We build small packaging and sorting machines whose axes start and stop all day on belts. We need a brushless AC servo motor as the standard drive for these axes, run from the drive we already have.

1. Output: 0.55 N m continuous at stall, 1.5 N m peak, and 0.37 kW at 8000 rpm.
2. Supply: a 230 V class drive with a 325 V DC bus. It gives 3.5 A continuous and 11 A peak, as amplitude.
3. Rotor inertia: at most 2.5 × 10⁻⁵ kg m².
4. Mounting: IEC FF75 face with a 60 j6 pilot and four 5.8 mm holes on a 75 mm circle. The M5 screws are tightened from the motor's side.
5. Shaft end: 11 k6, ending 23 mm from the mounting face, with a 4 × 4 × 16 key and an M4 centre thread.
6. Belt pull: 200 N at the pulley's middle, at 8000 rpm, for 15,000 h of bearing life.
7. Space: 135 mm behind the mounting face, 80 mm wide and 130 mm high. The connector may overhang one side by 10 mm. Mass at most 1.7 kg.
8. Feedback: 2000 lines per turn and an index, with rotor position known at power-up.
9. Cable: one cable for everything. Its quick-lock plug fits over a 30.5 mm cylinder with a 27 mm bore, and has 4 power and 11 signal contacts. The fitter must be able to point the outlet to the front, one side or the rear without opening the motor, and lock it against 50 N sideways at its mouth.
10. Environment: indoors, air up to 40 °C, IP50, bolted to an aluminium plate. The drive must be warned if the winding overheats.
11. Service: the feedback device can be changed without disturbing the shaft bearings.
12. Volume and cost: 10,000 a year, at a factory cost of no more than €110.

---

At 8000 rpm the shaft turns at 838 rad/s, so 370 W is only 0.44 N m. Stall therefore sizes the copper, top speed sizes the iron and the voltage, and the 1.5 N m peak sizes the current.

**Torque from a small rotor**

Inertia rises with the fourth power of the radius, so I settle the rotor first. At 15.4 mm radius and 25.4 mm length, a solid steel cylinder has ½ × 0.149 kg × (0.0154 m)² = 1.8 × 10⁻⁵ kg m². Shaft, balance rings and encoder bring my estimate to 2.1. A 36 mm rotor would need less current, but its cylinder alone comes to 3.3, over the limit.

Ten surface magnets face twelve teeth. Eight poles would cut the winding factor from 0.933 to 0.866 and cog more coarsely. Each tooth carries 44 turns of 0.56 mm wire, with four coils in series per phase. With about 0.95 T in the gap, torque per ampere of amplitude is 3 × 176 × 0.933 × 0.95 × 0.016 × 0.0256 = 0.19 N m. Stall takes 2.9 A and peak about 8 A; I allow 3.1 A and 10 A, for warm magnets and saturation. The back voltage at 8000 rpm is about 131 V rms between lines, and the bus can give 230. Twice the turns would halve the current but need 262 V.

A one-piece stack would be cheaper to handle, but the slots open only 1.1 mm at the bore, too narrow for a winding needle. I split the stator into twelve segments and wind each in the open. Copper then fills about 57% of the winding space (44 × 0.246 mm² in 19 mm²). The field alternates at 667 Hz, so the sheets are 0.35 mm M270-35A, 73 to a stack, stamped and welded. PPS is moulded over each stack as insulation. A ring board joins the coils into a star, and epoxy pots the whole. Three 130 °C switches in series, one per phase, warn the drive.

The magnets are NdFeB, 2.8 mm thick, bonded to flats on a sintered yoke. At top speed each pulls outward with 0.0035 kg × 0.014 m × 838² = 34 N. An aramid wrap of 0.25 mm backs up the glue and leaves 0.35 mm of running clearance. An aluminium balance ring stands at each end.

**Belt pull and bearings**

The pulley seats on a 16.9 mm shaft shoulder, 1.2 mm clear of the pilot, so it touches nothing that stands still. Its middle is then 22.6 mm ahead of the front bearing's middle, and the bearings are 57.8 mm apart. The front one carries 200 × 80.4 / 57.8 = 278 N and the rear one 78 N. A 6001 in front, rated 5.1 kN, would last about 13,000 h. A 6003, rated 6.0 kN, gives (6000/278)³ million turns, or about 21,000 h, and its 17 mm bore lets the large shoulder pass. At that shoulder the 11 mm shaft sees 1.9 N m of bending, about 15 MPa. Tripled for the sharp corner it is 45, against a fatigue limit of about 250 for C45.

The 6003 is held both ways by a keeper plate and a snap ring. The 6000 behind slides against a wave washer, because the aluminium frame grows more than the steel shaft.

A lip seal would rub at 7 m/s. IP50 asks for dust protection only, so the shaft runs through a gap of 0.25 mm a side, 4.5 mm long.

**A frame that carries the heat**

My estimate at rated output is 24 W in the iron and 9 W in the copper, and it must reach the mounting plate. A single die-cast pot would save a joint, but A380 conducts about half as well as 6063, and a deep drafted bore would need heavy machining. I use an extruded 6063 housing, 70 mm square, between two castings. It is shrunk onto the segments with 0.09 mm of interference, of which half remains at full heat. A step in the bore stops the stator and a dowel clocks it. Four open corner scallops, 40 mm long, admit the M5 mounting screws.

The cost target decides the end parts. Milled from bar, the rear housing would lose more than half of its 70 × 70 × 41 mm block as chips. At 10,000 a year, die-casting tools for flange, rear housing, cover, swivel base and elbow are the better spend, with only joints, seats and holes machined. Steel is ruled out by mass: my estimate of 0.61 kg for the aluminium frame would become about 1.8 kg.

**Reading the shaft**

On a 13 mm track radius, 2000 lines lie 0.041 mm apart. A disc fixed straight to the shaft would move against a fixed sensor whenever belt pull or heat shifts the shaft. The encoder therefore has two small bearings of its own and rides on the shaft's stub. A 0.2 mm steel flexure stops it turning but gives along the shaft and in tilt. Sideways to its two arms it is stiff, so run-out in that direction loads the encoder's bearings. Its feet are slotted for 5° of trim each way.

Eleven signal contacts settle the wiring: three differential pairs, two for 5 V, one for the screen and two for the thermal switches. Separate commutation wires would need six more. The pairs carry commutation signals for 0.2 s after power-up, then A, B and index. The selector and line driver for this are not on the modelled board yet.

**An outlet that turns**

An elbow on a square screwed foot would have to be unscrewed, and its seal opened, for every change of direction. Mine turns on a hollow 17 mm spigot with a greased O-ring. A pin in a groove limits it to 180°, so the leads cannot wind up. A hidden snap ring holds it down and an M4 set screw locks it. At 1.2 N m the screw presses with about 1.5 kN. At a dry friction of 0.15 that holds 1500 × 0.15 × 0.0167 = 3.8 N m, while 50 N at the mouth, 41.5 mm out, makes 2.1. But the spigot is greased, and at 0.08 only 2.0 is left. The screw's track therefore needs a notch at each direction, still to be drawn.

The barrel is nickel-plated brass, pressed into the elbow. Insert, leads and plugs form one harness, tested before fitting. The plugs measure at most 10.4 mm across their corners and pass a 10.9 mm sleeve. A threaded cap behind the elbow gives access to guide them. The earth lead has its own screw on bare metal.

**Building and servicing it**

The wound stator goes into the heated housing and is potted. The rear housing follows, then the rotor with its flange, on a guide because the magnets pull sideways. The connector and harness come next, then the encoder. Direct current from U to V pulls the rotor onto a pole, and the encoder hub is turned by its hexagon and clamped in phase. The cover closes it. To change the encoder, take off the cover, pull one plug and undo three screws. The new one must be phased again.

**Against the brief**

- Output: met by calculation for torque; the continuous rating is to be tested, with the winding estimated at 82 °C.
- Supply: met by calculation at stall, 3.1 A of 3.5. The peak is met by estimate, 10 A of 11 with those allowances; the current at 1.5 N m is to be measured.
- Inertia: met by estimate, 2.1 × 10⁻⁵ kg m² against 2.5.
- Mounting and shaft end: met to the given sizes. The shoulder leaves 19.3 mm of the 23 for a pulley hub.
- Belt pull: fatigue life met by calculation, about 21,000 h against 15,000; the grease's life at 8000 rpm is to be tested.
- Space: met. The length is 113.7 mm over the cover screws and 121.5 with the outlet turned back, of 135; width is 70 of 80 and height 117 of 130. The outlet overhangs one side by 6.5 mm of the 10.
- Mass: met by estimate, 1.4 to 1.5 kg of 1.7, to be weighed.
- Feedback: the disc has the 2000 lines and index. The rest stays open until the board has its selector and driver, and the buyer confirms that the drive reads both signal sets on the same pairs. At power-up the position is known only to a sixth of a pole pair, or 12° of the shaft, which is enough to start the motor. The effect of run-out sideways to the flexure's arms is to be tested.
- Cable: fit met at 30.5 mm outside and 27 mm bore, and directions by the 180° turn; the contact pattern is to be compared with the buyer's plug. The lock is not met as drawn; once notched, it is to be tested. The barrel takes no standard M23 plug.
- Environment: IP50 and heat to be tested; the overheating warning is met for slow heating, while a sudden overload needs the drive's own current limit. Whether the drive has one, and an input for the switches, is a question to the buyer.
- Service: met for the encoder. The elbow, once snapped on, covers the base screws and does not come off again.
- Cost: not costed, so €110 is not shown; pieces, tools and assembly must be priced at 10,000 a year before release. Extrusion, castings and standard bearings serve it.

There is no brake, so without power the shaft coasts.

design.py (build123d, millimetres) builds the pieces and their assembly, and ends with product, the parts list, where each made piece names the folder of its shop programs. Its other words: bodies: what moves as one, the first standing still; joins: how the copies of a body hold; joints: a tree, each at 0 in the pose drawn; after: joints that move first; holds_by: the pair that keeps a setting, or hand, or load; stops: copies that meet at the end of a range; cables: drawn only; order: each copy with the way it comes from, and how far; show: about six seconds of the product at work; in_place: wound, tied or threaded where it sits; yearly: how many are made in a year; spec: the ratings, loads, sizes and flows of such a product; drives: what moves each axis. Part 1 of 2:

FILE: design.py
"""Low-inertia AC servo motor, 75 mm frame: 0.55 N m at stall, 1.5 N m peak, 0.37 kW at 8000 rpm.

The mounting face is x = 0 and the shaft points to -x. Pieces on the motor's axis are built about
their own z, which runs toward the rear, with their y upward. Names that end in _X are stations
along the motor.
"""

from functools import cache
from math import cos, hypot, radians, sin, tan

from build123d import *


# Body
SIDE, CORNER_R = 70, 4
AXIS_Z = SIDE / 2
FLANGE_T, HOUSING_L, REAR_L, COVER_T = 9, 59, 36, 8
REAR_X = FLANGE_T + HOUSING_L
COVER_X = REAR_X + REAR_L
STOCK = 0.4  # on machined faces of die castings
LEAD = 0.5  # lead-in chamfers
TAP_DRILL = {2: 1.6, 2.5: 2.05, 3: 2.5, 4: 3.3}
PITCH = {2: 0.4, 2.5: 0.45, 3: 0.5, 4: 0.7}

# Spigot joints, each with an O-ring of 1.5 cord squeezed by a fifth
SPIGOT_L, SPIGOT_BORE = 5, 52.6
SHIELD_PLAY, COVER_PLAY = 0.01, 0.1  # the two bearing shields are h6 in H7
CORD, GLAND_W, GLAND_DEPTH, GLAND_AT = 1.5, 2.15, 1.2, 1.3

# Front flange, IEC 60072 FF75: pilot 60 j6, four holes of 5.8 on a circle of 75
PILOT_D, PILOT_H = 60, 2.5
MOUNT_PCD, MOUNT_D = 75, 5.8
SHAFT_HOLE_D = 17.4
HUB_D, HUB_X = 42, FLANGE_T + SPIGOT_L
RING_POCKET_D, RING_POCKET_X = 31, 2
FLANGE_SCREWS = [(x, y) for x in (-16.5, 16.5) for y in (-30, 30)]
FLANGE_SINK_D, FLANGE_SINK, FLANGE_THREAD = 6.2, 3.5, 7.5
KEEPER_D, KEEPER_BORE, KEEPER_T, KEEPER_PCD, KEEPER_THREAD = 52, 31, 1.5, 44, 7.5
KEEPER_NIP = 0.2  # the outer ring stands proud of its seat by this, 0.08 at its least width

# Stator housing
RIB_PITCH, GROOVE_W, GROOVE_DEPTH = 3.3, 1.1, 1
GROOVE_GROUPS = [(-20.6, 2), (-12.2, 6), (11.7, 4)]  # lowest groove and count; flat bands lie between
SCORES, SCORE_W, SCORE_DEPTH = (14, 8), 1, 0.6
LABEL_DEPTH = 0.2
CORNER_AT, SCALLOP_AT, SCALLOP_D, SCALLOP_L = 29, 28.5, 15.5, 40
SCALLOPS = [(x, y) for x in (-SCALLOP_AT, SCALLOP_AT) for y in (-SCALLOP_AT, SCALLOP_AT)]
CORNERS = [(x, y) for x in (-CORNER_AT, CORNER_AT) for y in (-CORNER_AT, CORNER_AT)]
CORNER_SINK_D, CORNER_SINK = 8, 7.5
DRAIN_AT, DRAIN_W, DRAIN_DEPTH = 25.5, 1.5, 4.4
SEAM_Z, SEAM_FROM, SEAM_W, SEAM_DEPTH = 48, 24, 1, 0.3
FRONT_BORE = 58  # its step is the stator's shoulder
DOWEL_D, DOWEL_L, DOWEL_HOLE, STATOR_PIN_Z = 2, 6, 1.98, 39.5

# Rear housing and cover
REAR_DRAFT, CORE_DRAFT = 0.5, 1.5
MOUTH_D, MOUTH_L = 64, 5.5
WALL_T, REAR_HUB_D, REAR_HUB_H, REAR_HOLE_D = 3, 32, 7, 12
WINDOW_R0, WINDOW_R1, WINDOW_MARGIN = 16.6, 24.5, 2
POST_D, POST_H, POST_R, POST_THREAD, EARTH_ANGLE = 6.2, 9, 25.5, 5.5, 28
POST_FACE_R, POST_FACE_ENDS = 30.5, (42, 160)
POCKET_W, POCKET_L, POCKET_FLOOR = 7, 5.5, 6.4
PANEL_FROM, PANEL_TO = -28, 24.5
PATCH_Z, PATCH_FROM, PATCH_TO, PATCH_R = 26, 6.5, 29, 2
SEAT_Y, SEAT_L, SEAT_W, SEAT_R, SEAT_SINK = 34.4, 24, 30, 5, 1.2
POCKET_FRONT_D, POCKET_FRONT_L = 5.4, 20
ROOF_RIB_W, ROOF_RIB_Y, ROOF_RIB_L = 6, 26.2, 20
COVER_SCREWS = [(-22, 30), (22, 30), (-30, -22), (30, -22)]
COVER_SIDE = 69.4
COVER_WALL, COVER_BORE, COVER_THREAD = 2.5, 57.6, 9
NOTCH_W, NOTCH_L, NOTCH_DEPTH = 4.2, 2.5, 1
DIMPLE_AT, DIMPLE_Z, DIMPLE_D, DIMPLE_DEPTH = 18.5, 5, 1.8, 1

# Bearings as bore, outside, width
FRONT_BEARING, REAR_BEARING, ENCODER_BEARING = (17, 35, 10), (10, 26, 8), (10, 19, 5)
KEEPER_X = HUB_X + KEEPER_NIP
FRONT_BEARING_X = KEEPER_X - FRONT_BEARING[2]
REAR_BEARING_X = REAR_X - SPIGOT_L
# Wave washers as bore, outside, thickness, free height, and the gaps that they lie in
REAR_WAVE, WAVE_GAP = (21, 25.6, 0.3, 2.3), 1.5
ENCODER_WAVE, ENCODER_GAP = (16.2, 18.8, 0.25, 1.5), 1

# Fits on the diameter; at full heat the housing grows 0.045 more than the stator
JOURNAL_FIT, YOKE_FIT, BALANCE_FIT, BARREL_FIT, SHRINK_FIT, BOND_PLAY = 0.01, 0.02, 0.04, 0.08, 0.09, 0.02
ENCODER_SLIDE = 0.01  # the encoder's rear bearing slides; its front one is bonded on its ledge

# Shaft; its end is IEC 60072, 11 k6, 23 from the mounting face, with a DIN 6885 key and an M4 centre thread
SHAFT_D, SHAFT_L, SHAFT_THREAD = 11, 23, 10
ABUTMENT_D, ABUTMENT_X = 16.9, -3.7  # a pulley seats on this shoulder, 1.2 clear of the pilot
KEY_W, KEY_L, KEY_X, KEYWAY_DEPTH = 4, 16, -14, 2.5
COLLAR_D, YOKE_BORE, WAIST_D, SHOULDER_D, STUB_D = 19.5, 14, 13, 9.5, 6
SNAP_T, SNAP_GROOVE_D, SNAP_GROOVE_W = 1, 16.2, 1.1  # DIN 471

# Stator: twelve segments, 44 turns of 0.56 wire on each tooth, star connected
SLOTS, HALF_SLOT = 12, 15
STATOR_D, STATOR_BORE = 60, 32
LAMINATION_T, LAMINATIONS = 0.35, 73
STACK_X, STACK_L = 26, LAMINATION_T * LAMINATIONS
STACK_MID_X = STACK_X + STACK_L / 2
TOOTH_W, SHOE_W, SHOE_TIP, SHOE_ROOT, BACK_IRON = 4.2, 7.2, 16.6, 17.6, 26.5
TONGUE_AT, TONGUE_R = 28.7, 0.6
WELD_NOTCH_W, WELD_NOTCH_AT = 2.1, 28.8  # the lowest segment's notch takes the stator pin
LINER_T, COIL_IN, COIL_OUT, CHEEK_OUT, CHEEK_H = 0.8, 18.2, 25.4, 27.1, 7.5
WIRE_D, COIL_END_R, COIL_END_ANGLE = 0.56, 24.5, 7
POTTING_FRONT, POTTING_REAR = 7.8, 10.5  # beyond the stack
RING_D, RING_BORE, BOARD_T = 57, 34, 1.6
RING_X = STACK_X + STACK_L + CHEEK_H
POWER_R, POWER_ANGLE, POWER_PITCH, POWER_HEADER = 20, 120, 3, (9.2, 4.4, 16)
THERMAL_R, THERMAL_ANGLE, THERMAL_PITCH, THERMAL_HEADER = 19.3, 58, 2, (6, 3.6, 16)
PLUG_NOSE, PLUG_GRIP = 5, 7
SWITCH_SIZE, SWITCH_R, SWITCH_H = (7, 3.8, 2), 21.7, 6
SWITCH_ANGLES = (165, 225, 285)  # each between two coils of one phase: W, U, V

# Rotor: ten surface magnets
POLES, MAGNET_L, MAGNET_W, MAGNET_SEAT, MAGNET_R = 10, 25.4, 7.8, 12.6, 15.4
WRAP_T = 0.25
BALANCE_D, BALANCE_T = 29, 3
YOKE_SEAT_D = YOKE_BORE + YOKE_FIT
BALANCE_BORE = YOKE_SEAT_D - BALANCE_FIT
YOKE_X = STACK_MID_X - MAGNET_L / 2

# Encoder: 2000 lines, index and three commutation tracks
FLEXURE_T, FLEXURE_RISE, FLEXURE_BEND_R = 0.2, 4, 1.2
FLEXURE_W, FLEXURE_HOLE, FLEXURE_WEB, FOOT_W, FOOT_END = 20, 13, 20.5, 12, 29.6
FOOT_SLOT_W, FOOT_SLOT_ANGLE, FLEXURE_SCREW_R = 3.2, 10, 12
FLEXURE_SEAT_D, FLEXURE_RELIEF = 28, 0.6
FLEXURE_X = REAR_X + POST_H
ENCODER_X = FLEXURE_X + FLEXURE_RISE + FLEXURE_T
ENCODER_D, ENCODER_L, ENCODER_LEDGE, ENCODER_HOLE, RECESS_D = 40, 17, 1, 17, 31.5
ENCODER_NECK_D, ENCODER_NECK_L = 33, 9  # room for the stator's plugs
SENSOR_ROOM_D, SENSOR_ROOM_L = 32.4, 1.5  # the recess's mouth clears the sensor and its solder lands
RECESS_Z = ENCODER_LEDGE + 2 * ENCODER_BEARING[2] + ENCODER_GAP
ENCODER_THREAD, BOARD_SCREW_R = 5.5, 18
ENCODER_HUB_L, HUB_STEP_D, HUB_FLANGE_D, SPACER_D = 23, 12, 17, 13
HUB_HEX, HUB_HEX_L, HUB_REAMED, HUB_DRILLED = 10, 4, 15.5, 17
DISC_D, DISC_T, DISC_Z, TRACK_R = 30, 1, 14.5, 13
EMITTER_D, EMITTER_L, APERTURE_D, SENSOR_W, SENSOR_H = 4, 5, 3, 5, 1
EMITTER_SEAT_Z = RECESS_Z - 1.5
BOARD_D, BOARD_BORE, BOARD_DOWEL_HOLE, DOWEL_DEPTH = 42, 14, 2.05, 4
BOARD_X = ENCODER_X + ENCODER_L
SOCKET_L, SOCKET_H, SOCKET_Z, SOCKET_Y, SIGNALS = 4.25, 2.9, 1.65, 17.5, 9  # JST SH, 1 mm pitch
STUB_L, STUB_THREAD = 14, 8.5
SHAFT_END_X = ENCODER_X + STUB_L

# Connector
SWIVEL_X, SWIVEL_RANGE = 80, 180
GASKET_T, GASKET_FITTED, GASKET_LIP = 1.5, 1.2, 0.7
BASE_Z = AXIS_Z + SEAT_Y + GASKET_FITTED
BASE_L, BASE_W, BASE_R, BASE_H = 22, 28, 4, 8
NOSE_L, NOSE_W, NOSE_R = 16, 23, 2.5
BASE_SCREWS = [(x, y) for x in (-7, 7) for y in (-10, 10)]
BASE_SINK_D, BASE_SINK, BASE_PILOT_D, CABLE_WAY_D, BASE_THREAD = 5, 5, 15, 11.5, 4.5
SWIVEL_D, SWIVEL_L, SWIVEL_PLAY, SWIVEL_GLAND_AT, SWIVEL_SEAL_D = 17, 10, 0.06, 5.1, 14.5
SWIVEL_GLAND_D = SWIVEL_D - 2 * GLAND_DEPTH
# Snap rings as bore, outside, thickness, gap, as they lie in their grooves
SWIVEL_RING, SWIVEL_RING_Z, RING_ROOT_D, RING_PLAY = (15.6, 18, 1, 4), 7.9, 14.4, 0.1
INSERT_RING, INSERT_RING_Z = (25.4, 28.6, 1.2, 9), 1.5
LOCK_Z, LOCK_BOSS, LOCK_BOSS_H = 3, 6.4, 1.5
LOCK_SCREW_L, LOCK_TRACK_R, LOCK_TRACK_W, LOCK_OPEN = 5, 8.2, 3.2, 180
STOP_R, STOP_PIN_D, STOP_PIN_L, STOP_GROOVE_W, STOP_GROOVE_DEPTH = 11.3, 3, 12, 3.3, 4.3
ELBOW_Z = BASE_Z + BASE_H
BARREL_H = 19  # the barrel's axis above the swivel seam
ELBOW_D, ELBOW_FRONT, ELBOW_REAR, ELBOW_EDGE, ELBOW_DRAFT = 37, -23, 11.3, 1, 0.7
ELBOW_PARTING = ELBOW_REAR - ELBOW_EDGE
SKIRT_FRONT, SKIRT_Z, SKIRT_R = -8.3, 4, 5
CHEEK_Z, CHEEK_SLOPE = 19.5, 36  # the flat sides end in a crease that crosses the swivel axis at this height
ELBOW_RIBS = [(36, -22, 3.6, 0.4), (38, -10.5, 5.6, 0.8), (77, -10.5, 3.6, 0.5), (-6, 0, 1.4, 1)]  # angle, start, width, height
CREST_FRONT, CREST_W, CREST_H = 3.5, 7, 0.8
CHAMBER_D, CHAMBER_FLOOR, CHAMBER_END = 29.2, 9.8, 4.5
CAP_D, CAP_T = 21, 1.6
CAP_THREAD_D, CAP_THREAD_L, CAP_SOCKET, CAP_SOCKET_DEPTH = 14, 3.4, 5, 3
CAP_SEAT_D, CAP_SEAL_D = 14.5, 12
CAP_LEAD_L, CAP_LEAD_ANGLE = 1.2, 20  # the seat's lead-in, ISO 3601-2, its edges rounded by tumbling
CAP_SEAT_L = CAP_LEAD_L + GLAND_W  # the O-ring's groove lies wholly behind the lead-in
BARREL_D, BARREL_L, COLLAR_RING_D, COLLAR_RING_L = 30.5, 18.5, 31.3, 3
BEAD_AT, BEAD_W, BARREL_GROOVE_W, BARREL_GROOVE_D = 6.6, 1.2, 0.9, 29.9
FLAT_AT, FLAT_L, FLAT_DEPTH, FLAT_ANGLE = 7.8, 5.4, 0.5, 28
SHANK_D, SHANK_L, MOUTH_BORE, WAIST_BORE, WAIST_Z = 30, 8, 27, 24.5, -2
INSERT_D, INSERT_BACK, INSERT_FACE, INSERT_PLAY, INSERT_GLAND_Z = 23, -7.5, 8, 0.1, -6.2
POLARISER_W, POLARISER_R = 3, 14.2
# A wall and 6 mm of air part the power pins from the signal pins
POWER_PINS = [(-7.4, -3), (-2.7, -6.5), (2.7, -6.5), (7.4, -3)]  # U, V, W, earth
SIGNAL_PINS = [(1.25 * (k - 5), 7 if k % 2 else 4.5) for k in range(SIGNALS + 2)]
BARRIER_AT, BARRIER_T, BARRIER_W = 0.75, 1.5, 22
SLEEVE_T, SLEEVE_L = 0.3, 23.5
LUG_T, LUG_L, LUG_ANGLE, LOCK_WASHER_T = 0.8, 11, 125, 0.4

ON_BASE = (Align.CENTER, Align.CENTER, Align.MIN)
UNDER_TOP = (Align.CENTER, Align.CENTER, Align.MAX)
FAR = 55  # a radius that clears the body's corners


def polar(r, angle):
    return r * cos(radians(angle)), r * sin(radians(angle))


def lean(length, angle):
    return length * tan(radians(angle))


MOUNT_HOLES = [polar(MOUNT_PCD / 2, 45 + 90 * k) for k in range(4)]
KEEPER_SCREWS = [polar(KEEPER_PCD / 2, 90 + 120 * k) for k in range(3)]
FOOT_SCREWS = [(-POST_R, 0), (POST_R, 0)]
EARTH_SCREW = polar(POST_R, EARTH_ANGLE)
FLEXURE_SCREWS = [(-FLEXURE_SCREW_R, 0), (FLEXURE_SCREW_R, 0)]
BOARD_SCREWS = [polar(BOARD_SCREW_R, 10 + 120 * k) for k in range(3)]
BOARD_DOWELS = [polar(BOARD_SCREW_R, angle) for angle in (55, 215)]
POWER_PLACE = Rot(0, 0, POWER_ANGLE - 90) * Pos(0, POWER_R)
THERMAL_PLACE = Rot(0, 0, THERMAL_ANGLE - 90) * Pos(0, THERMAL_R)


# Sketches and features that several pieces share


def outline(corners, plane=Plane.XY):
    """A face through corners (x, y), or (x, y, radius) where they are rounded."""
    with BuildSketch(plane) as sketch:
        Polygon(*[c[:2] for c in corners], align=None)
        for radius in {c[2] for c in corners if len(c) > 2}:
            spots = [Vector(c[:2]) for c in corners if c[2:] == (radius,)]
            fillet([v for v in sketch.vertices() if any((Vector(v) - s).length < 1e-4 for s in spots)], radius)
    return sketch.sketch


def section(points):
    """Half a section through (radius, z), to revolve about z."""
    return outline(points, Plane.XZ)


def annulus(bore, d, z=0):
    with BuildSketch(Plane.XY.offset(z)) as sketch:
        Circle(d / 2)
        Circle(bore / 2, mode=Mode.SUBTRACT)
    return sketch.sketch


def drill_depth(size, thread):
    """The depth of the tap drill's full diameter under a blind thread."""
    return thread + 3 * PITCH[size]


@cache
def tapped_hole(size, thread):
    """A blind tapped hole that runs from z = 0 downward."""
    r, depth = TAP_DRILL[size] / 2, drill_depth(size, thread)
    with BuildPart() as hole:
        revolve(section([(0, 0), (size / 2, 0), (size / 2, -thread), (r, -thread), (r, -depth), (0, -depth - lean(r, 31))]), Axis.Z)
    return hole.part


def spigot_profile(bore, z, way, play=SHIELD_PLAY):
    """A spigot with its O-ring groove, from the joint face at z to its end."""
    r, root = (bore - play) / 2, bore / 2 - GLAND_DEPTH
    steps = [(r, 0), (r, GLAND_AT), (root, GLAND_AT), (root, GLAND_AT + GLAND_W), (r, GLAND_AT + GLAND_W), (r, SPIGOT_L - LEAD), (r - LEAD, SPIGOT_L)]
    return [(radius, z + way * along) for radius, along in steps]


def cast_spigot(d, root, tip):
    """A spigot's flank as cast, with stock, draft and a round root."""
    sunk = root + (1 if tip < root else -1)
    return [(0, sunk), (d / 2 + 1.5, sunk), (d / 2 + 1.5, root), (d / 2 + 0.5, root, 0.8), (d / 2 + 0.3, tip)]


def corner_pockets(mouth, floor, draft):
    """The four cored corners of the rear housing and the cover, each beside a cover screw."""
    with BuildPart() as cores:
        with BuildSketch(Plane.XY.offset(mouth)):
            for side in (-1, 1):
                with Locations((side * CORNER_AT, CORNER_AT - POCKET_L / 2)):
                    SlotCenterToCenter(POCKET_L, POCKET_W, rotation=90)
                with Locations((side * (CORNER_AT - POCKET_L / 2), -CORNER_AT)):
                    SlotCenterToCenter(POCKET_L, POCKET_W)
        extrude(amount=floor - mouth, taper=draft)
        fillet(cores.edges().group_by(Axis.Z)[-1 if floor > mouth else 0], 0.8)
    return cores.part


# Housings


@cache
def front_flange_casting():
    front, back, end = -PILOT_H - STOCK, FLANGE_T + STOCK, HUB_X + STOCK
    seat_r = FRONT_BEARING[1] / 2
    with BuildPart() as casting:
        with BuildSketch(Plane.XY.offset(back)):
            RectangleRounded(SIDE, SIDE, CORNER_R)
        extrude(amount=-back - STOCK, taper=1)
        fillet(casting.edges().group_by(Axis.Z)[0], 1.3)
        revolve(section([*cast_spigot(PILOT_D, -STOCK, front), (0, front)]), Axis.Z)
        # spigot, and the cored ring between it and the bearing hub; a rib ties each of the keeper's bosses to the rim
        revolve(section([*cast_spigot(FRONT_BORE, back, end), (0, end)]), Axis.Z)
        revolve(section([(HUB_D / 2, end), (HUB_D / 2 + 0.7, 1, 1.5), (SPIGOT_BORE / 2 - 0.7, 1, 1.5), (SPIGOT_BORE / 2, end)]), Axis.Z, mode=Mode.SUBTRACT)
        with BuildSketch():
            with PolarLocations(KEEPER_PCD / 2, len(KEEPER_SCREWS), 90):
                Rectangle(6, 3, align=(Align.MIN, Align.CENTER))
        extrude(amount=end, taper=2.5)
        with Locations(*KEEPER_SCREWS):
            Cone(3.4, 2.9, end, align=ON_BASE)
        # cored bearing pocket and shaft hole
        revolve(section([(0, end), (seat_r - 0.25, end), (seat_r - 0.75, FRONT_BEARING_X + STOCK, 0.8), (RING_POCKET_D / 2 - 0.3, FRONT_BEARING_X + STOCK),
                         (RING_POCKET_D / 2 - 0.5, RING_POCKET_X + STOCK, 0.8), (SHAFT_HOLE_D / 2 - 0.3, RING_POCKET_X + STOCK),
                         (SHAFT_HOLE_D / 2 - 0.7, front), (0, front)]), Axis.Z, mode=Mode.SUBTRACT)
        # cored leads of the mounting holes and the screw counterbores
        with Locations(*[(x, y, -STOCK) for x, y in MOUNT_HOLES]):
            Cone(2.65, 2.15, back + STOCK, align=ON_BASE, mode=Mode.SUBTRACT)
        with Locations(*[(x, y, -STOCK) for x, y in FLANGE_SCREWS]):
            Cone(2.8, 2.5, FLANGE_SINK, align=ON_BASE, mode=Mode.SUBTRACT)
    return casting.part


FLANGE_FACE = [(PILOT_D / 2 - LEAD, -PILOT_H), (PILOT_D / 2, -PILOT_H + LEAD), (PILOT_D / 2, 0)]
FLANGE_BORE = [(FRONT_BEARING[1] / 2 + LEAD, HUB_X), (FRONT_BEARING[1] / 2, HUB_X - LEAD), (FRONT_BEARING[1] / 2, FRONT_BEARING_X),
               (RING_POCKET_D / 2, FRONT_BEARING_X), (RING_POCKET_D / 2, RING_POCKET_X), (SHAFT_HOLE_D / 2, RING_POCKET_X), (SHAFT_HOLE_D / 2, -PILOT_H - 1)]


def make_front_flange():
    with BuildPart() as flange:
        add(front_flange_casting())
        revolve(section([(0, -PILOT_H), *FLANGE_FACE, (FAR, 0), (FAR, -PILOT_H - 1), (0, -PILOT_H - 1)]), Axis.Z, mode=Mode.SUBTRACT)
        revolve(section([(FAR, FLANGE_T), *spigot_profile(FRONT_BORE, FLANGE_T, 1), (0, HUB_X), (0, HUB_X + 1), (FAR, HUB_X + 1)]), Axis.Z, mode=Mode.SUBTRACT)
        revolve(section([(0, HUB_X), *FLANGE_BORE, (0, -PILOT_H - 1)]), Axis.Z, mode=Mode.SUBTRACT)
        with Locations(Rot(180, 0, 0)):
            with Locations(*MOUNT_HOLES):
                Hole(MOUNT_D / 2)
            with Locations(*FLANGE_SCREWS):
                CounterBoreHole(3.4 / 2, FLANGE_SINK_D / 2, FLANGE_SINK)
        with Locations(*[(x, y, HUB_X) for x, y in KEEPER_SCREWS]):
            add(tapped_hole(3, KEEPER_THREAD), mode=Mode.SUBTRACT)
    return flange.part


def housing_corners():
    """The extrusion's outside: cooling grooves on both sides and two score lines on top."""
    half, w, root = SIDE / 2, GROOVE_W / 2, SIDE / 2 - GROOVE_DEPTH
    grooves = [first + k * RIB_PITCH for first, count in GROOVE_GROUPS for k in range(count)]
    side = [c for y in grooves for c in ((half, y - w, 0.4), (root, y - w, 0.4), (root, y + w, 0.4), (half, y + w, 0.4))]
    side = [(half, -half, CORNER_R), *side, (half, half, CORNER_R)]
    top = [c for x in SCORES for c in ((x + SCORE_W / 2, half), (x, half - SCORE_DEPTH), (x - SCORE_W / 2, half))]
    return side + top + [(-x, y, r) for x, y, r in reversed(side)]


def seal_lead(bore, z, way):
    """The 30 degree lead-in of a bore that an O-ring enters."""
    return [(bore / 2 + LEAD, z), (bore / 2, z + way * 0.9)]


STATOR_SEAT_Z = STACK_X - FLANGE_T
HOUSING_BORE = [*seal_lead(FRONT_BORE, 0, 1), (FRONT_BORE / 2, STATOR_SEAT_Z), (STATOR_D / 2, STATOR_SEAT_Z), *seal_lead(STATOR_D, HOUSING_L, -1)[::-1]]
# Seams on both sides, each from (y, z) to (y, z): across the corner blocks, and on to the rear housing's panel
SEAMS = [((SEAM_FROM, SEAM_Z), (SIDE / 2, SEAM_Z)), ((-SEAM_FROM, SEAM_Z), (-SIDE / 2, SEAM_Z)), ((PANEL_FROM, SEAM_Z), (PANEL_FROM, HOUSING_L + 1))]


def make_stator_housing():
    with BuildPart() as housing:
        extrude(outline(housing_corners()), HOUSING_L)
        revolve(section([(0, 0), *HOUSING_BORE, (0, HOUSING_L)]), Axis.Z, mode=Mode.SUBTRACT)
        # scallops for the mounting screws; the housing screws are sunk in their floors
        with Locations(*SCALLOPS):
            Cylinder(SCALLOP_D / 2, SCALLOP_L, align=ON_BASE, mode=Mode.SUBTRACT)
        with Locations(*CORNERS):
            Cylinder(CORNER_SINK_D / 2, SCALLOP_L + CORNER_SINK, align=ON_BASE, mode=Mode.SUBTRACT)
            Hole(4.5 / 2)
        # a drain slot from each screw pocket
        for k in range(4):
            with BuildSketch(Plane.XZ.rotated((0, 0, 90 * k)).offset(SIDE / 2)):
                with Locations((DRAIN_AT, SCALLOP_L + CORNER_SINK / 2 - 1)):
                    SlotOverall(CORNER_SINK + 2, DRAIN_W, rotation=90)
            extrude(amount=-DRAIN_DEPTH, mode=Mode.SUBTRACT)
        for x in (SIDE / 2 - SEAM_DEPTH, -SIDE / 2):
            with BuildSketch(Plane.YZ.offset(x)):
                for start, end in SEAMS:
                    SlotCenterPoint((Vector(start) + Vector(end)) / 2, end, SEAM_W)
            extrude(amount=SEAM_DEPTH, mode=Mode.SUBTRACT)
        # a dowel through the underside clocks the stator
        with Locations(Location((0, -SIDE / 2, STATOR_PIN_Z), (90, 0, 0))):
            Hole(DOWEL_HOLE / 2, DOWEL_L)
        # seat of the rating label
        with Locations((0, SIDE / 2, 0)):
            Box(SIDE, 2 * LABEL_DEPTH, SCALLOP_L, align=ON_BASE, mode=Mode.SUBTRACT)
        with Locations(*FLANGE_SCREWS):
            add(tapped_hole(3, FLANGE_THREAD), rotation=(180, 0, 0), mode=Mode.SUBTRACT)
    return housing.part


REAR_POCKET_Z = REAR_BEARING[2] + WAVE_GAP - SPIGOT_L


@cache
def rear_housing_casting():
    length, end, tip = REAR_L + 2 * STOCK, REAR_L + STOCK, -SPIGOT_L - STOCK
    mouth_r, seat_r = MOUTH_D / 2 - STOCK, REAR_BEARING[1] / 2
    panel = SIDE / 2 - LABEL_DEPTH
    with BuildPart() as rib:
        with BuildSketch():
            Rectangle(ROOF_RIB_W, SEAT_Y - 1 - ROOF_RIB_Y, align=(Align.CENTER, Align.MIN))
        extrude(amount=ROOF_RIB_L, taper=CORE_DRAFT)
        fillet(rib.faces().sort_by(Axis.Y)[0].edges().sort_by(SortBy.LENGTH)[-2:], 1.5)
    with BuildPart() as casting:
        with BuildSketch(Plane.XY.offset(-STOCK)):
            RectangleRounded(SIDE, SIDE, CORNER_R)
        extrude(amount=length, taper=REAR_DRAFT)
        # a shallow panel on each side
        for side in (-1, 1):
            recess = [(side * panel, -STOCK), (side * FAR, -STOCK), (side * FAR, end), (side * (panel - lean(length, REAR_DRAFT)), end)]
            extrude(outline(recess, Plane.XZ.offset(-PANEL_FROM)), PANEL_TO - PANEL_FROM, dir=(0, 1, 0), mode=Mode.SUBTRACT)
        # a shallow patch on top, behind the connector
        with BuildSketch(Plane((0, panel - lean(PATCH_Z + STOCK, REAR_DRAFT), PATCH_Z), x_dir=(-1, 0, 0), z_dir=(0, 1, lean(1, REAR_DRAFT)))):
            with Locations((-PATCH_TO, 0)):
                RectangleRounded(PATCH_TO - PATCH_FROM, REAR_L, PATCH_R, align=Align.MIN)
        extrude(amount=1, mode=Mode.SUBTRACT)
        # encoder cavity round the back of the bearing hub
        revolve(section([(0, end), (mouth_r, end), (mouth_r - lean(end - WALL_T, CORE_DRAFT), WALL_T, 1.5), (REAR_HUB_D / 2, WALL_T, 0.6),
                         (REAR_HUB_D / 2 - 0.5, REAR_HUB_H, 1.5), (0, REAR_HUB_H)]), Axis.Z, mode=Mode.SUBTRACT)
        # spigot and bearing hub
        revolve(section([*cast_spigot(STATOR_D, -STOCK, tip), (SPIGOT_BORE / 2 + 0.6, tip), (SPIGOT_BORE / 2 + 0.3, -STOCK, 0.6),
                         (REAR_HUB_D / 2, -STOCK, 0.5), (REAR_HUB_D / 2 - 0.2, tip), (0, tip)]), Axis.Z)
        revolve(section([(0, tip), (seat_r - 0.25, tip), (seat_r - 0.75, REAR_POCKET_Z - STOCK, 0.8), (REAR_HOLE_D / 2 - 0.3, REAR_POCKET_Z - STOCK),
                         (REAR_HOLE_D / 2 - 0.6, REAR_HUB_H), (0, REAR_HUB_H)]), Axis.Z, mode=Mode.SUBTRACT)
        # posts for the flexure's feet and the earth lug
        with BuildSketch(Plane.XY.offset(WALL_T)):
            with PolarLocations(POST_R + 2.5, 2):
                SlotCenterToCenter(5, POST_D + 0.6)
            with PolarLocations(POST_R + 2.5, 1, EARTH_ANGLE):
                SlotCenterToCenter(5, POST_D + 0.6)
        extrude(amount=POST_H + STOCK - WALL_T, taper=3)
        # two ribs under the roof keep the connector's screw holes blind
        with Locations((0, ROOF_RIB_Y, WALL_T)), GridLocations(2 * BASE_SCREWS[-1][1], 0, 2, 1):
            add(rib.part)
        # a window for each of the stator's headers
        with BuildSketch(Plane.XY.offset(WALL_T)) as window:
            for place, size in ((POWER_PLACE, POWER_HEADER), (THERMAL_PLACE, THERMAL_HEADER)):
                with Locations(place):
                    Rectangle(size[0] + 2 * WINDOW_MARGIN, WINDOW_R1)
            Circle(WINDOW_R1, mode=Mode.INTERSECT)
            Circle(WINDOW_R0, mode=Mode.SUBTRACT)
            fillet(window.vertices(), 1.5)
        extrude(amount=-WALL_T - STOCK, taper=4, mode=Mode.SUBTRACT)
        add(corner_pockets(end, POCKET_FLOOR, CORE_DRAFT), mode=Mode.SUBTRACT)
        with Locations(*[(x, y, -STOCK) for x, y in COVER_SCREWS]):
            Cone(POCKET_FRONT_D / 2, POCKET_FRONT_D / 2 - lean(POCKET_FRONT_L, 2), POCKET_FRONT_L, align=ON_BASE, mode=Mode.SUBTRACT)
    return casting.part


REAR_BORE = [(REAR_BEARING[1] / 2 + LEAD, -SPIGOT_L), (REAR_BEARING[1] / 2, LEAD - SPIGOT_L), (REAR_BEARING[1] / 2, REAR_POCKET_Z),
             (REAR_HOLE_D / 2, REAR_POCKET_Z), (REAR_HOLE_D / 2, REAR_HUB_H + 1)]
REAR_MOUTH = [*seal_lead(MOUTH_D, REAR_L, -1), (MOUTH_D / 2, REAR_L - MOUTH_L), (MOUTH_D / 2 - 1, REAR_L - MOUTH_L - 1)]


def make_rear_housing():
    with BuildPart() as housing:
        add(rear_housing_casting())
        revolve(section([(FAR, 0), *spigot_profile(STATOR_D, 0, -1), *REAR_BORE, (0, REAR_HUB_H + 1), (0, -SPIGOT_L - 1), (FAR, -SPIGOT_L - 1)]),
                Axis.Z, mode=Mode.SUBTRACT)
        revolve(section([(FAR, REAR_L), *REAR_MOUTH, (0, REAR_MOUTH[-1][1]), (0, REAR_L + 1), (FAR, REAR_L + 1)]), Axis.Z, mode=Mode.SUBTRACT)
        # the posts are faced; the cut stops short of the roof ribs
        with BuildSketch(Plane.XY.offset(POST_H)):
            Circle(POST_FACE_R)
            Polygon((0, 0), polar(FAR, POST_FACE_ENDS[0]), (0, FAR), polar(FAR, POST_FACE_ENDS[1]), align=None, mode=Mode.SUBTRACT)
        extrude(amount=1, mode=Mode.SUBTRACT)
        with Locations(*[(x, y, POST_H) for x, y in (*FOOT_SCREWS, EARTH_SCREW)]):
            add(tapped_hole(3, POST_THREAD), mode=Mode.SUBTRACT)
        with Locations(*[(x, y, REAR_L) for x, y in COVER_SCREWS]):
            add(tapped_hole(3, COVER_THREAD), mode=Mode.SUBTRACT)
        with Locations(*CORNERS):
            Hole(4 / 2)
        # connector seat, with its cable way, four blind threads and the recess in which the pilot bottoms
        with BuildSketch(Plane.ZX.offset(SEAT_Y)):
            RectangleRounded(2 * SEAT_L, SEAT_W, SEAT_R)
        extrude(amount=1, mode=Mode.SUBTRACT)
        with Locations(Plane((0, SEAT_Y, SWIVEL_X - REAR_X), x_dir=(0, 0, 1), z_dir=(0, 1, 0))):
            CounterBoreHole(CABLE_WAY_D / 2 + 0.25, BASE_PILOT_D / 2, SEAT_SINK, depth=7)
            with Locations(*BASE_SCREWS):
                add(tapped_hole(2.5, BASE_THREAD), mode=Mode.SUBTRACT)
    return housing.part


@cache
def rear_cover_casting():
    tip = -SPIGOT_L - STOCK
    with BuildPart() as casting:
        with BuildSketch(Plane.XY.offset(-STOCK)):
            RectangleRounded(COVER_SIDE, COVER_SIDE, CORNER_R - 0.3)
        extrude(amount=COVER_T + STOCK, taper=1)
        fillet(casting.edges().group_by(Axis.Z)[-1], 1.2)
        revolve(section([*cast_spigot(MOUTH_D, -STOCK, tip), (0, tip)]), Axis.Z)
        revolve(section([(0, tip), (COVER_BORE / 2 + 0.3, tip), (COVER_BORE / 2 - 0.3, COVER_T - COVER_WALL, 1.5), (0, COVER_T - COVER_WALL)]),
                Axis.Z, mode=Mode.SUBTRACT)
        add(corner_pockets(-STOCK, COVER_T - COVER_WALL, 4), mode=Mode.SUBTRACT)
        # pry notches beside the lower screws
        with BuildSketch(Plane.XY.offset(COVER_T)):
            with Locations(*[(side * (COVER_SIDE / 2 + 1), COVER_SCREWS[-1][1]) for side in (-1, 1)]):
                Rectangle(2 * NOTCH_DEPTH + 2, NOTCH_W)
        extrude(amount=-NOTCH_L, taper=3, mode=Mode.SUBTRACT)
    return casting.part


def make_rear_cover():
    with BuildPart() as cover:
        add(rear_cover_casting())
        revolve(section([(FAR, 0), *spigot_profile(MOUTH_D, 0, -1, COVER_PLAY), (0, -SPIGOT_L), (0, -SPIGOT_L - 1), (FAR, -SPIGOT_L - 1)]), Axis.Z, mode=Mode.SUBTRACT)
        with Locations(*COVER_SCREWS):
            Hole(3.4 / 2)
        with Locations(*[Location((x, COVER_SIDE / 2, DIMPLE_Z), (-90, 0, 0)) for x in (-DIMPLE_AT, DIMPLE_AT)]):
            Hole(DIMPLE_D / 2, DIMPLE_DEPTH)
    return cover.part


def make_bearing_keeper():
    with BuildPart() as keeper:
        extrude(annulus(KEEPER_BORE, KEEPER_D), KEEPER_T)
        with Locations(*KEEPER_SCREWS):
            Hole(3.4 / 2)
    return keeper.part


# Rotor

# The shaft's steps from each end toward its collar: diameter, and the station where it begins
SHAFT_FRONT = [(SHAFT_D, -SHAFT_L), (ABUTMENT_D, ABUTMENT_X), (FRONT_BEARING[0] + JOURNAL_FIT, FRONT_BEARING_X - SNAP_T), (COLLAR_D, KEEPER_X)]
SHAFT_REAR = [(STUB_D - 0.02, SHAFT_END_X), (SHOULDER_D, ENCODER_X), (REAR_BEARING[0] + JOURNAL_FIT, REAR_BEARING_X + REAR_BEARING[2] + 1),
              (WAIST_D, REAR_BEARING_X), (YOKE_SEAT_D, YOKE_X + MAGNET_L + BALANCE_T + 1), (COLLAR_D, YOKE_X - BALANCE_T)]


def stepped(steps, way):
    """The outline of rising steps, each with a lead-in chamfer."""
    points, last = [], 0
    for d, z in steps:
        rise = d / 2 - last
        edge = LEAD if not last else rise if rise < 0.6 else 0.3
        if edge < rise:
            points.append((last, z))
        points += [(d / 2 - edge, z), (d / 2, z + way * edge)]
        last = d / 2
    return points


def key_outline(fit=0):
    """The plan of the key and its keyway, on the keyway's floor."""
    with BuildSketch(Plane((0, SHAFT_D / 2 - KEYWAY_DEPTH, KEY_X), x_dir=(0, 0, 1), z_dir=(0, 1, 0))) as sketch:
        SlotOverall(KEY_L, KEY_W + fit)
    return sketch.sketch


def make_shaft():
    with BuildPart() as shaft:
        revolve(section(stepped(SHAFT_FRONT, 1) + stepped(SHAFT_REAR, -1)[::-1]), Axis.Z)
        extrude(annulus(SNAP_GROOVE_D, COLLAR_D, FRONT_BEARING_X), -SNAP_GROOVE_W, mode=Mode.SUBTRACT)
        extrude(key_outline(), KEY_W, mode=Mode.SUBTRACT)
        with Locations((0, 0, -SHAFT_L)):
            add(tapped_hole(4, SHAFT_THREAD), rotation=(180, 0, 0), mode=Mode.SUBTRACT)
        with Locations((0, 0, SHAFT_END_X)):
            add(tapped_hole(3, STUB_THREAD), mode=Mode.SUBTRACT)
    return shaft.part


def make_key():
    with BuildPart() as key:
        extrude(key_outline(0.02), KEY_W)
        chamfer(key.edges().group_by(Axis.Y)[-1], 0.25)
    return key.part


def make_rotor_yoke():
    with BuildPart() as yoke:
        with BuildSketch():
            RegularPolygon(MAGNET_SEAT, POLES, major_radius=False, rotation=180 / POLES)
        extrude(amount=MAGNET_L)
        Hole(YOKE_BORE / 2)
    return yoke.part


def make_magnet():
    with BuildPart() as magnet:
        with BuildSketch():
            Circle(MAGNET_R)
            with Locations((MAGNET_SEAT, 0)):
                Rectangle(MAGNET_R, MAGNET_W, align=(Align.MIN, Align.CENTER), mode=Mode.INTERSECT)
        extrude(amount=MAGNET_L)
    return magnet.part


def make_rotor_wrap():
    with BuildPart() as wrap:
        extrude(annulus(2 * MAGNET_R, 2 * (MAGNET_R + WRAP_T)), MAGNET_L)
    return wrap.part


def make_balance_ring():
    with BuildPart() as ring:
        extrude(annulus(BALANCE_BORE, BALANCE_D), BALANCE_T)
        chamfer(ring.edges().group_by(Axis.Z)[-1], 0.3)
    return ring.part


def bearing_land(size):
    return size[0] + 0.32 * (size[1] - size[0])


def ball_radius(size):
    return 0.15 * (size[1] - size[0])


def make_inner_ring(size):
    with BuildPart() as ring:
        extrude(annulus(size[0], bearing_land(size)), size[2])
        chamfer(ring.edges().filter_by(GeomType.CIRCLE).group_by(SortBy.RADIUS)[0], 0.3)
        with Locations((0, 0, size[2] / 2)):
            Torus((size[0] + size[1]) / 4, ball_radius(size) + 0.02, mode=Mode.SUBTRACT)
    return ring.part


def make_outer_ring(size):
    """The outer ring with its balls and shields."""
    with BuildPart() as ring:
        extrude(annulus(bearing_land(size) + 0.2, size[1]), size[2])
        chamfer(ring.edges().filter_by(GeomType.CIRCLE).group_by(SortBy.RADIUS)[-1], 0.3)
        with Locations((0, 0, 0), (0, 0, size[2])):
            Cylinder((size[0] + 0.75 * (size[1] - size[0])) / 2, 0.6, mode=Mode.SUBTRACT)
        with Locations((0, 0, size[2] / 2)):
            Torus((size[0] + size[1]) / 4, ball_radius(size))
    return ring.part


def make_snap_ring():
    with BuildPart() as ring:
        with BuildSketch():
            with Locations((0, -0.5)):
                Circle(SNAP_GROOVE_D / 2 + 1.8)
            with Locations((-2.4, 9.7), (2.4, 9.7)):
                Circle(1.8)
                Circle(0.85, mode=Mode.SUBTRACT)
            Circle(SNAP_GROOVE_D / 2, mode=Mode.SUBTRACT)
            Rectangle(1, SNAP_GROOVE_D, align=(Align.CENTER, Align.MIN), mode=Mode.SUBTRACT)
        extrude(amount=SNAP_T)
    return ring.part


def make_wave_washer(size):
    """Three waves, drawn at their free height: the gap flattens them, which preloads the bearings."""
    bore, d, thickness, free = size
    swing = (free - thickness) / 2
    with BuildPart() as washer:
        for k in range(6):
            with BuildSketch(*[Plane.XZ.rotated((0, 0, a)).shift_origin((0, 0, swing * cos(radians(3 * a)))) for a in range(60 * k, 60 * k + 61, 10)]):
                with Locations(((d + bore) / 4, 0)):
                    Rectangle((d - bore) / 2, thickness)
            loft()
    return washer.part


# Stator; a segment's tooth lies along its x


@cache
def lamination_outline():
    half = [(STATOR_BORE / 2 - 1, SHOE_W / 2), (SHOE_TIP, SHOE_W / 2), (SHOE_ROOT, TOOTH_W / 2, 0.3), (BACK_IRON, TOOTH_W / 2, 0.3),
            (BACK_IRON, lean(BACK_IRON, HALF_SLOT)), polar(FAR, HALF_SLOT)]
    with BuildSketch() as sketch:
        add(outline([(x, -y, *r) for x, y, *r in half] + half[::-1]))
        Circle((STATOR_D + SHRINK_FIT) / 2, mode=Mode.INTERSECT)
        Circle(STATOR_BORE / 2, mode=Mode.SUBTRACT)
        with Locations(polar(TONGUE_AT, HALF_SLOT)):
            Circle(TONGUE_R - 0.02)
        with Locations(polar(TONGUE_AT, -HALF_SLOT)):
            Circle(TONGUE_R, mode=Mode.SUBTRACT)
        with Locations((WELD_NOTCH_AT, 0)):
            RectangleRounded(3, WELD_NOTCH_W, 0.3, align=(Align.MIN, Align.CENTER), mode=Mode.SUBTRACT)
    return sketch.sketch


def make_lamination():
    with BuildPart() as lamination:
        extrude(lamination_outline(), LAMINATION_T)
    return lamination.part


@cache
def segment_stack():
    with BuildPart() as stack:
        extrude(lamination_outline(), STACK_L / 2, both=True)
    return stack.part


def racetrack(x, half_width):
    """A section round the tooth at x, with half-round ends over the stack."""
    with BuildSketch(Plane.YZ.offset(x)) as sketch:
        SlotCenterToCenter(STACK_L, 2 * half_width, rotation=90)
    return sketch.sketch


def slot_edge(x, gap):
    """Half the width of a segment at x, less a gap to its neighbour."""
    return lean(x, HALF_SLOT) - gap


@cache
def make_tooth_insulator():
    """Moulded over the stack: a liner round the tooth between two cheeks, which lean away from the coil for draft."""
    gap, draft, bore = 0.03, 0.1, STATOR_BORE / 2 + 0.4
    vee = (COIL_OUT + draft + BACK_IRON) / 2
    cheek_in = [(bore, 0), (bore + draft, slot_edge(bore, gap)), (COIL_IN - draft, slot_edge(COIL_IN - draft, gap)), (COIL_IN, 0)]
    cheek_out = [(x, slot_edge(x, gap)) for x in (COIL_OUT + draft, vee - 0.3, vee, vee + 0.3, CHEEK_OUT - draft)]
    # a vee tongue on one edge lies in the groove on the next segment's other edge
    tongue = [(x - 0.08, y + 0.3) if x == vee else (x, y) for x, y in cheek_out]
    groove = [(x + 0.08, 0.3 - y) if x == vee else (x, -y) for x, y in cheek_out]
    with BuildPart() as insulator:
        extrude(outline(cheek_in + [(x, -y) for x, y in cheek_in[2:0:-1]]), STACK_L, both=True)
        extrude(racetrack(bore, slot_edge(COIL_IN, -0.2)), COIL_IN - bore, mode=Mode.INTERSECT)
        extrude(outline([(COIL_OUT, 0), *groove, (CHEEK_OUT, 0), *tongue[::-1]]), STACK_L, both=True)
        # the outer cheek ends in a low ridge that carries the interconnect ring
        end = STACK_L / 2 + CHEEK_H
        ridge = [(-10, end - 0.15), (0, end), (10, end - 0.15)]
        extrude(outline(ridge + [(-y, -z) for y, z in ridge], Plane.YZ), FAR, dir=(1, 0, 0), mode=Mode.INTERSECT)
        extrude(racetrack(COIL_IN - 0.5, TOOTH_W / 2 + LINER_T), COIL_OUT - COIL_IN + 1)
        add(segment_stack(), mode=Mode.SUBTRACT)
    return insulator.part


@cache
def make_coil():
    """The wound pack, and its two ends that rise through the interconnect ring."""
    with BuildPart() as coil:
        loft([racetrack(x, slot_edge(x, 0.3)) for x in (COIL_IN, COIL_OUT)], ruled=True)
        extrude(racetrack(COIL_IN, TOOTH_W / 2 + LINER_T), COIL_OUT - COIL_IN, mode=Mode.SUBTRACT)
        with Locations(*[(*polar(COIL_END_R, a), STACK_L / 2 + 3) for a in (-COIL_END_ANGLE, COIL_END_ANGLE)]):
            Cylinder(WIRE_D / 2, CHEEK_H + BOARD_T - 2.4, align=ON_BASE)
    return coil.part


def pin_row(count, pitch):
    return [((k - (count - 1) / 2) * pitch, 0) for k in range(count)]


SWITCH_LEADS = [(THERMAL_R, across) for across, _ in pin_row(2, THERMAL_PITCH)]


@cache
def make_thermal_switch():
    with BuildPart() as switch:
        with Locations((SWITCH_R, 0, 0)):
            Box(*SWITCH_SIZE)
        with Locations(*SWITCH_LEADS):
            Cylinder(WIRE_D / 2, CHEEK_H - SWITCH_H + BOARD_T + 0.6, align=ON_BASE)
    return switch.part


def make_potting():
    """Epoxy fills the slots and buries the end turns and the interconnect ring; a mandrel keeps the bore clear."""
    end, bore = STACK_L / 2, STATOR_BORE + 0.2
    ring_z = end + CHEEK_H
    with BuildPart() as potting:
        extrude(annulus(bore, FRONT_BORE, -end), -POTTING_FRONT)
        extrude(annulus(bore, 2 * (TONGUE_AT - TONGUE_R) - 0.2, -end), STACK_L)
        extrude(annulus(bore, STATOR_D, end), POTTING_REAR)
        for piece in (segment_stack(), make_tooth_insulator(), make_coil()):
            with PolarLocations(0, SLOTS):
                add(piece, mode=Mode.SUBTRACT)
        with Locations(*[Location((0, 0, end + SWITCH_H), angle) for angle in SWITCH_ANGLES]):
            add(make_thermal_switch(), mode=Mode.SUBTRACT)
        extrude(annulus(RING_BORE, RING_D, ring_z), BOARD_T, mode=Mode.SUBTRACT)
        for place, header in ((POWER_PLACE, make_power_header()), (THERMAL_PLACE, make_thermal_header())):
            with Locations(Pos(0, 0, ring_z + BOARD_T) * place):
                add(header, mode=Mode.SUBTRACT)
    return potting.part


COIL_ENDS = [2 * HALF_SLOT * k + a for k in range(SLOTS) for a in (-COIL_END_ANGLE, COIL_END_ANGLE)]


def make_interconnect_ring():
    with BuildPart() as ring:
        extrude(annulus(RING_BORE, RING_D), BOARD_T)
        with Locations(*[polar(COIL_END_R, a) for a in COIL_ENDS]):
            Hole(0.8 / 2)
        with Locations(*[Rot(0, 0, angle) for angle in SWITCH_ANGLES]), Locations(*SWITCH_LEADS):
            Hole(0.8 / 2)
        with Locations(POWER_PLACE), Locations(*pin_row(3, POWER_PITCH)):
            Hole(1.1 / 2)
        with Locations(THERMAL_PLACE), Locations(*pin_row(2, THERMAL_PITCH)):
            Hole(0.8 / 2)
    return ring.part


def keyed_outline(size, gap, z):
    """The mouth of a shrouded header, with an off-centre key."""
    with BuildSketch(Plane.XY.offset(z)) as sketch:
        Rectangle(size[0] - 1.2 - gap, size[1] - 1.6 - gap)
        with Locations((1, size[1] / 2 - 0.8)):
            Rectangle(1 - gap, 0.8 - gap)
    return sketch.sketch


def shrouded_header(size, count, pitch, pin_d):
    with BuildPart() as header:
        Box(*size, align=ON_BASE)
        extrude(keyed_outline(size, 0, size[2]), -PLUG_NOSE, mode=Mode.SUBTRACT)
        with Locations(*pin_row(count, pitch)):
            Cylinder(pin_d / 2, BOARD_T + 0.4, align=UNDER_TOP)
    return header.part


def make_power_header():
    return shrouded_header(POWER_HEADER, 3, POWER_PITCH, 0.9)


def make_thermal_header():
    return shrouded_header(THERMAL_HEADER, 2, THERMAL_PITCH, 0.6)


def make_plug(size):
    with BuildPart() as plug:
        extrude(keyed_outline(size, -0.04, size[2]), -PLUG_NOSE)
        with Locations((0, 0, size[2])):
            Box(size[0], size[1], PLUG_GRIP, align=ON_BASE)
    return plug.part


# Encoder

BOND_SEAT_R, SLIDE_SEAT_R = (ENCODER_BEARING[1] + BOND_PLAY) / 2, (ENCODER_BEARING[1] + ENCODER_SLIDE) / 2
ENCODER_WAVE_Z = ENCODER_LEDGE + ENCODER_BEARING[2]
SENSOR_ROOM_Z = ENCODER_L - SENSOR_ROOM_L
SENSOR_ROOM = [(SENSOR_ROOM_D / 2, ENCODER_L), (SENSOR_ROOM_D / 2, SENSOR_ROOM_Z)]

ENCODER_BORE = [(RECESS_D / 2, SENSOR_ROOM_Z), (RECESS_D / 2, RECESS_Z), (SLIDE_SEAT_R + 0.3, RECESS_Z), (SLIDE_SEAT_R, RECESS_Z - 0.3),
                (SLIDE_SEAT_R, ENCODER_WAVE_Z + ENCODER_GAP), (BOND_SEAT_R, ENCODER_WAVE_Z),
                (BOND_SEAT_R, ENCODER_LEDGE), (ENCODER_HOLE / 2, ENCODER_LEDGE), (ENCODER_HOLE / 2, 0)]
# The body's rim stands back, so that the flexure's arms can follow the shaft both ways
ENCODER_RIM = [(FLEXURE_SEAT_D / 2, 0), (FLEXURE_SEAT_D / 2 + FLEXURE_RELIEF, FLEXURE_RELIEF), (ENCODER_NECK_D / 2, FLEXURE_RELIEF),
               (ENCODER_NECK_D / 2, ENCODER_NECK_L), (ENCODER_D / 2 - LEAD, ENCODER_NECK_L), (ENCODER_D / 2, ENCODER_NECK_L + LEAD)]
HUB_FRONT = [(ENCODER_BEARING[0] - BOND_PLAY, 0), (HUB_STEP_D, RECESS_Z), (HUB_FLANGE_D, RECESS_Z + 1)]
HUB_REAR = [(HUB_STEP_D - 0.04, ENCODER_HUB_L), (HUB_FLANGE_D, DISC_Z)]
HUB_DRILL = STUB_D - 0.2


def drill_cone(d, to_d, z):
    """The floor that a twist drill leaves above z, in to a smaller hole."""
    return [(d / 2, z), (to_d / 2, z + lean((d - to_d) / 2, 31))]


def make_encoder_body():
    with BuildPart() as emitter_seat:
        revolve(section([(0, 0), (EMITTER_D / 2, 0), *drill_cone(EMITTER_D, APERTURE_D, EMITTER_SEAT_Z), (APERTURE_D / 2, RECESS_Z), (0, RECESS_Z)]), Axis.Z)
    with BuildPart() as body:
        revolve(section([*ENCODER_RIM, (ENCODER_D / 2, ENCODER_L), *SENSOR_ROOM, *ENCODER_BORE]), Axis.Z)
        with Locations((0, -TRACK_R)):
            add(emitter_seat.part, mode=Mode.SUBTRACT)
        with Locations(*[(x, y, ENCODER_L) for x, y in BOARD_SCREWS]):
            add(tapped_hole(2, ENCODER_THREAD), mode=Mode.SUBTRACT)
        with Locations(*[(x, y, ENCODER_L) for x, y in BOARD_DOWELS]):
            Hole(DOWEL_HOLE / 2, DOWEL_DEPTH + 1)
        with Locations(*FLEXURE_SCREWS):
            add(tapped_hole(2, ENCODER_THREAD + 1), rotation=(180, 0, 0), mode=Mode.SUBTRACT)
    return body.part


def make_encoder_hub():
    """Its hexagon stands clear of the board: a hollow socket turns and holds it while a key tightens the screw in its middle."""
    bore = [(STUB_D / 2 + 0.3, 0), (STUB_D / 2, 0.3), (STUB_D / 2, HUB_REAMED), (HUB_DRILL / 2, HUB_REAMED),
            *drill_cone(HUB_DRILL, 3.4, HUB_DRILLED), (3.4 / 2, ENCODER_HUB_L)]
    with BuildPart() as hub:
        revolve(section(stepped(HUB_FRONT, 1)[1:] + stepped(HUB_REAR, -1)[:0:-1] + bore[::-1]), Axis.Z)
        with BuildSketch(Plane.XY.offset(ENCODER_HUB_L)):
            Circle(HUB_FLANGE_D / 2)
            RegularPolygon(HUB_HEX / 2, 6, major_radius=False, mode=Mode.SUBTRACT)
        extrude(amount=-HUB_HEX_L, mode=Mode.SUBTRACT)
    return hub.part


def make_code_disc():
    with BuildPart() as disc:
        extrude(annulus(HUB_STEP_D, DISC_D), DISC_T)
    return disc.part


def make_emitter():
    with BuildPart() as emitter:
        can, lens = EMITTER_D - 0.04, APERTURE_D - 0.2
        revolve(section([(0, -EMITTER_L), (can / 2, -EMITTER_L), *drill_cone(can, lens, 0), (lens / 2, 1.5, 1), (0, 1.5)]), Axis.Z)
    return emitter.part


def make_sensor():
    with BuildPart() as sensor:
        Box(SENSOR_W, SENSOR_W, SENSOR_H, align=UNDER_TOP)
    return sensor.part


def flexure_plan(end):
    """The flexure seen along the shaft, or its blank, with feet that reach to `end`."""
    quarter = [(end, FOOT_W / 2, 2), (FLEXURE_SCREW_R, FOOT_W / 2, 2), (FLEXURE_HOLE / 2, FLEXURE_W / 2, 4)]
    half = quarter + [(-x, y, r) for x, y, r in quarter[::-1]]
    return half + [(-x, -y, r) for x, y, r in half]


def make_encoder_flexure():
    inner, outer = FLEXURE_BEND_R, FLEXURE_BEND_R + FLEXURE_T
    half = [(FLEXURE_WEB, FLEXURE_RISE, inner), (FLEXURE_WEB, 0, outer), (FAR, 0), (FAR, FLEXURE_T),
            (FLEXURE_WEB + FLEXURE_T, FLEXURE_T, inner), (FLEXURE_WEB + FLEXURE_T, FLEXURE_RISE + FLEXURE_T, outer)]
    with BuildPart() as flexure:
        extrude(section(half + [(-x, *rest) for x, *rest in half[::-1]]), FLEXURE_W, both=True)
        with BuildSketch():
            add(outline(flexure_plan(FOOT_END)))
            Circle(FLEXURE_HOLE / 2, mode=Mode.SUBTRACT)
            with Locations(*FLEXURE_SCREWS):
                Circle(2.2 / 2, mode=Mode.SUBTRACT)
            # the slots give the last trim, once the hub is clamped in phase
            with Locations(*FOOT_SCREWS):
                SlotCenterToCenter(lean(POST_R, FOOT_SLOT_ANGLE), FOOT_SLOT_W, rotation=90, mode=Mode.SUBTRACT)
        extrude(amount=FLEXURE_RISE + FLEXURE_T, mode=Mode.INTERSECT)
    return flexure.part


def make_encoder_board():
    with BuildPart() as board:
        extrude(annulus(BOARD_BORE, BOARD_D), BOARD_T)
        with Locations(*BOARD_SCREWS):
            Hole(2.2 / 2)
        with Locations(*BOARD_DOWELS):
            Hole(BOARD_DOWEL_HOLE / 2)
    return board.part


def make_board_socket(ways):
    """Side entry: its mouth is at y = 0 and faces +y."""
    with BuildPart() as socket:
        Box(ways + 2, SOCKET_L, SOCKET_H, align=(Align.CENTER, Align.MAX, Align.MIN))
        with Locations((0, 0, SOCKET_Z)):
            Box(ways + 0.6, 6, 1.7, mode=Mode.SUBTRACT)
    return socket.part


def make_board_plug(ways):
    with BuildPart() as plug:
        with Locations((0, 0, SOCKET_Z)):
            Box(ways + 0.64, 3, 1.74, align=(Align.CENTER, Align.MAX, Align.CENTER))
            Box(ways + 1, 2, 2.6, align=(Align.CENTER, Align.MIN, Align.CENTER))
    return plug.part


# Connector; these pieces are built about the swivel axis, with x along the motor


def pedestal_outline(z=0):
    with BuildSketch(Plane.XY.offset(z)) as sketch:
        RectangleRounded(BASE_L, BASE_W, BASE_R)
    return sketch.sketch


def nose_outline(z=0):
    with BuildSketch(Plane.XY.offset(z)) as sketch:
        RectangleRounded(NOSE_L, NOSE_W, NOSE_R, align=(Align.MAX, Align.CENTER))
    return sketch.sketch


BASE_PILOT_L = GASKET_FITTED + SEAT_SINK
SWIVEL_TOP = BASE_H + SWIVEL_L


@cache
def swivel_base_casting():
    top, tip = SWIVEL_TOP + STOCK, -BASE_PILOT_L - STOCK
    with BuildPart() as casting:
        for plan in (pedestal_outline(-STOCK), nose_outline(-STOCK)):
            extrude(plan, BASE_H + 2 * STOCK, taper=1)
        revolve(section([*cast_spigot(SWIVEL_D, BASE_H + STOCK, top), (0, top)]), Axis.Z)
        revolve(section([*cast_spigot(BASE_PILOT_D, -STOCK, tip), (0, tip)]), Axis.Z)
        with Locations((0, 0, tip)):
            Cone(CABLE_WAY_D / 2 - 0.25, CABLE_WAY_D / 2 - 0.75, top - tip, align=ON_BASE, mode=Mode.SUBTRACT)
        # the nose is cored from below
        with BuildSketch(Plane.XY.offset(-STOCK)):
            with Locations((4.3 - NOSE_L, 0)):
                RectangleRounded(4, NOSE_W - 7, 1.5)
        extrude(amount=BASE_H - 2, taper=4, mode=Mode.SUBTRACT)
        with Locations(*[(x, y, BASE_H + STOCK) for x, y in BASE_SCREWS]):
            Cone(1.95, 2.2, BASE_SINK, align=UNDER_TOP, mode=Mode.SUBTRACT)
    return casting.part


SWIVEL_R = (SWIVEL_D - SWIVEL_PLAY) / 2
STOP_PIN_HOLE = STOP_PIN_D - 0.02
SWIVEL_GLAND_Z = BASE_H + SWIVEL_GLAND_AT
RING_GROOVE_Z, RING_GROOVE_W = SWIVEL_RING_Z - RING_PLAY / 2, SWIVEL_RING[2] + RING_PLAY
# The spigot's grooves as root diameter, start and width. The lock screw's marks stay below the running face,
# and the ring's groove is deep enough to swallow it while the elbow is pushed on
SPIGOT_GROOVES = [(2 * LOCK_TRACK_R, BASE_H + LOCK_Z - LOCK_TRACK_W / 2, LOCK_TRACK_W), (SWIVEL_GLAND_D, SWIVEL_GLAND_Z, GLAND_W),
                  (RING_ROOT_D, BASE_H + RING_GROOVE_Z, RING_GROOVE_W)]
BASE_SPIGOT = [(SWIVEL_R - 0.3, SWIVEL_TOP), (SWIVEL_R, SWIVEL_TOP - 0.3), (SWIVEL_R, BASE_H)]
BASE_PILOT = [(BASE_PILOT_D / 2 - 0.35, -BASE_PILOT_L), (BASE_PILOT_D / 2 - 0.05, 0.3 - BASE_PILOT_L), (BASE_PILOT_D / 2 - 0.05, 0)]
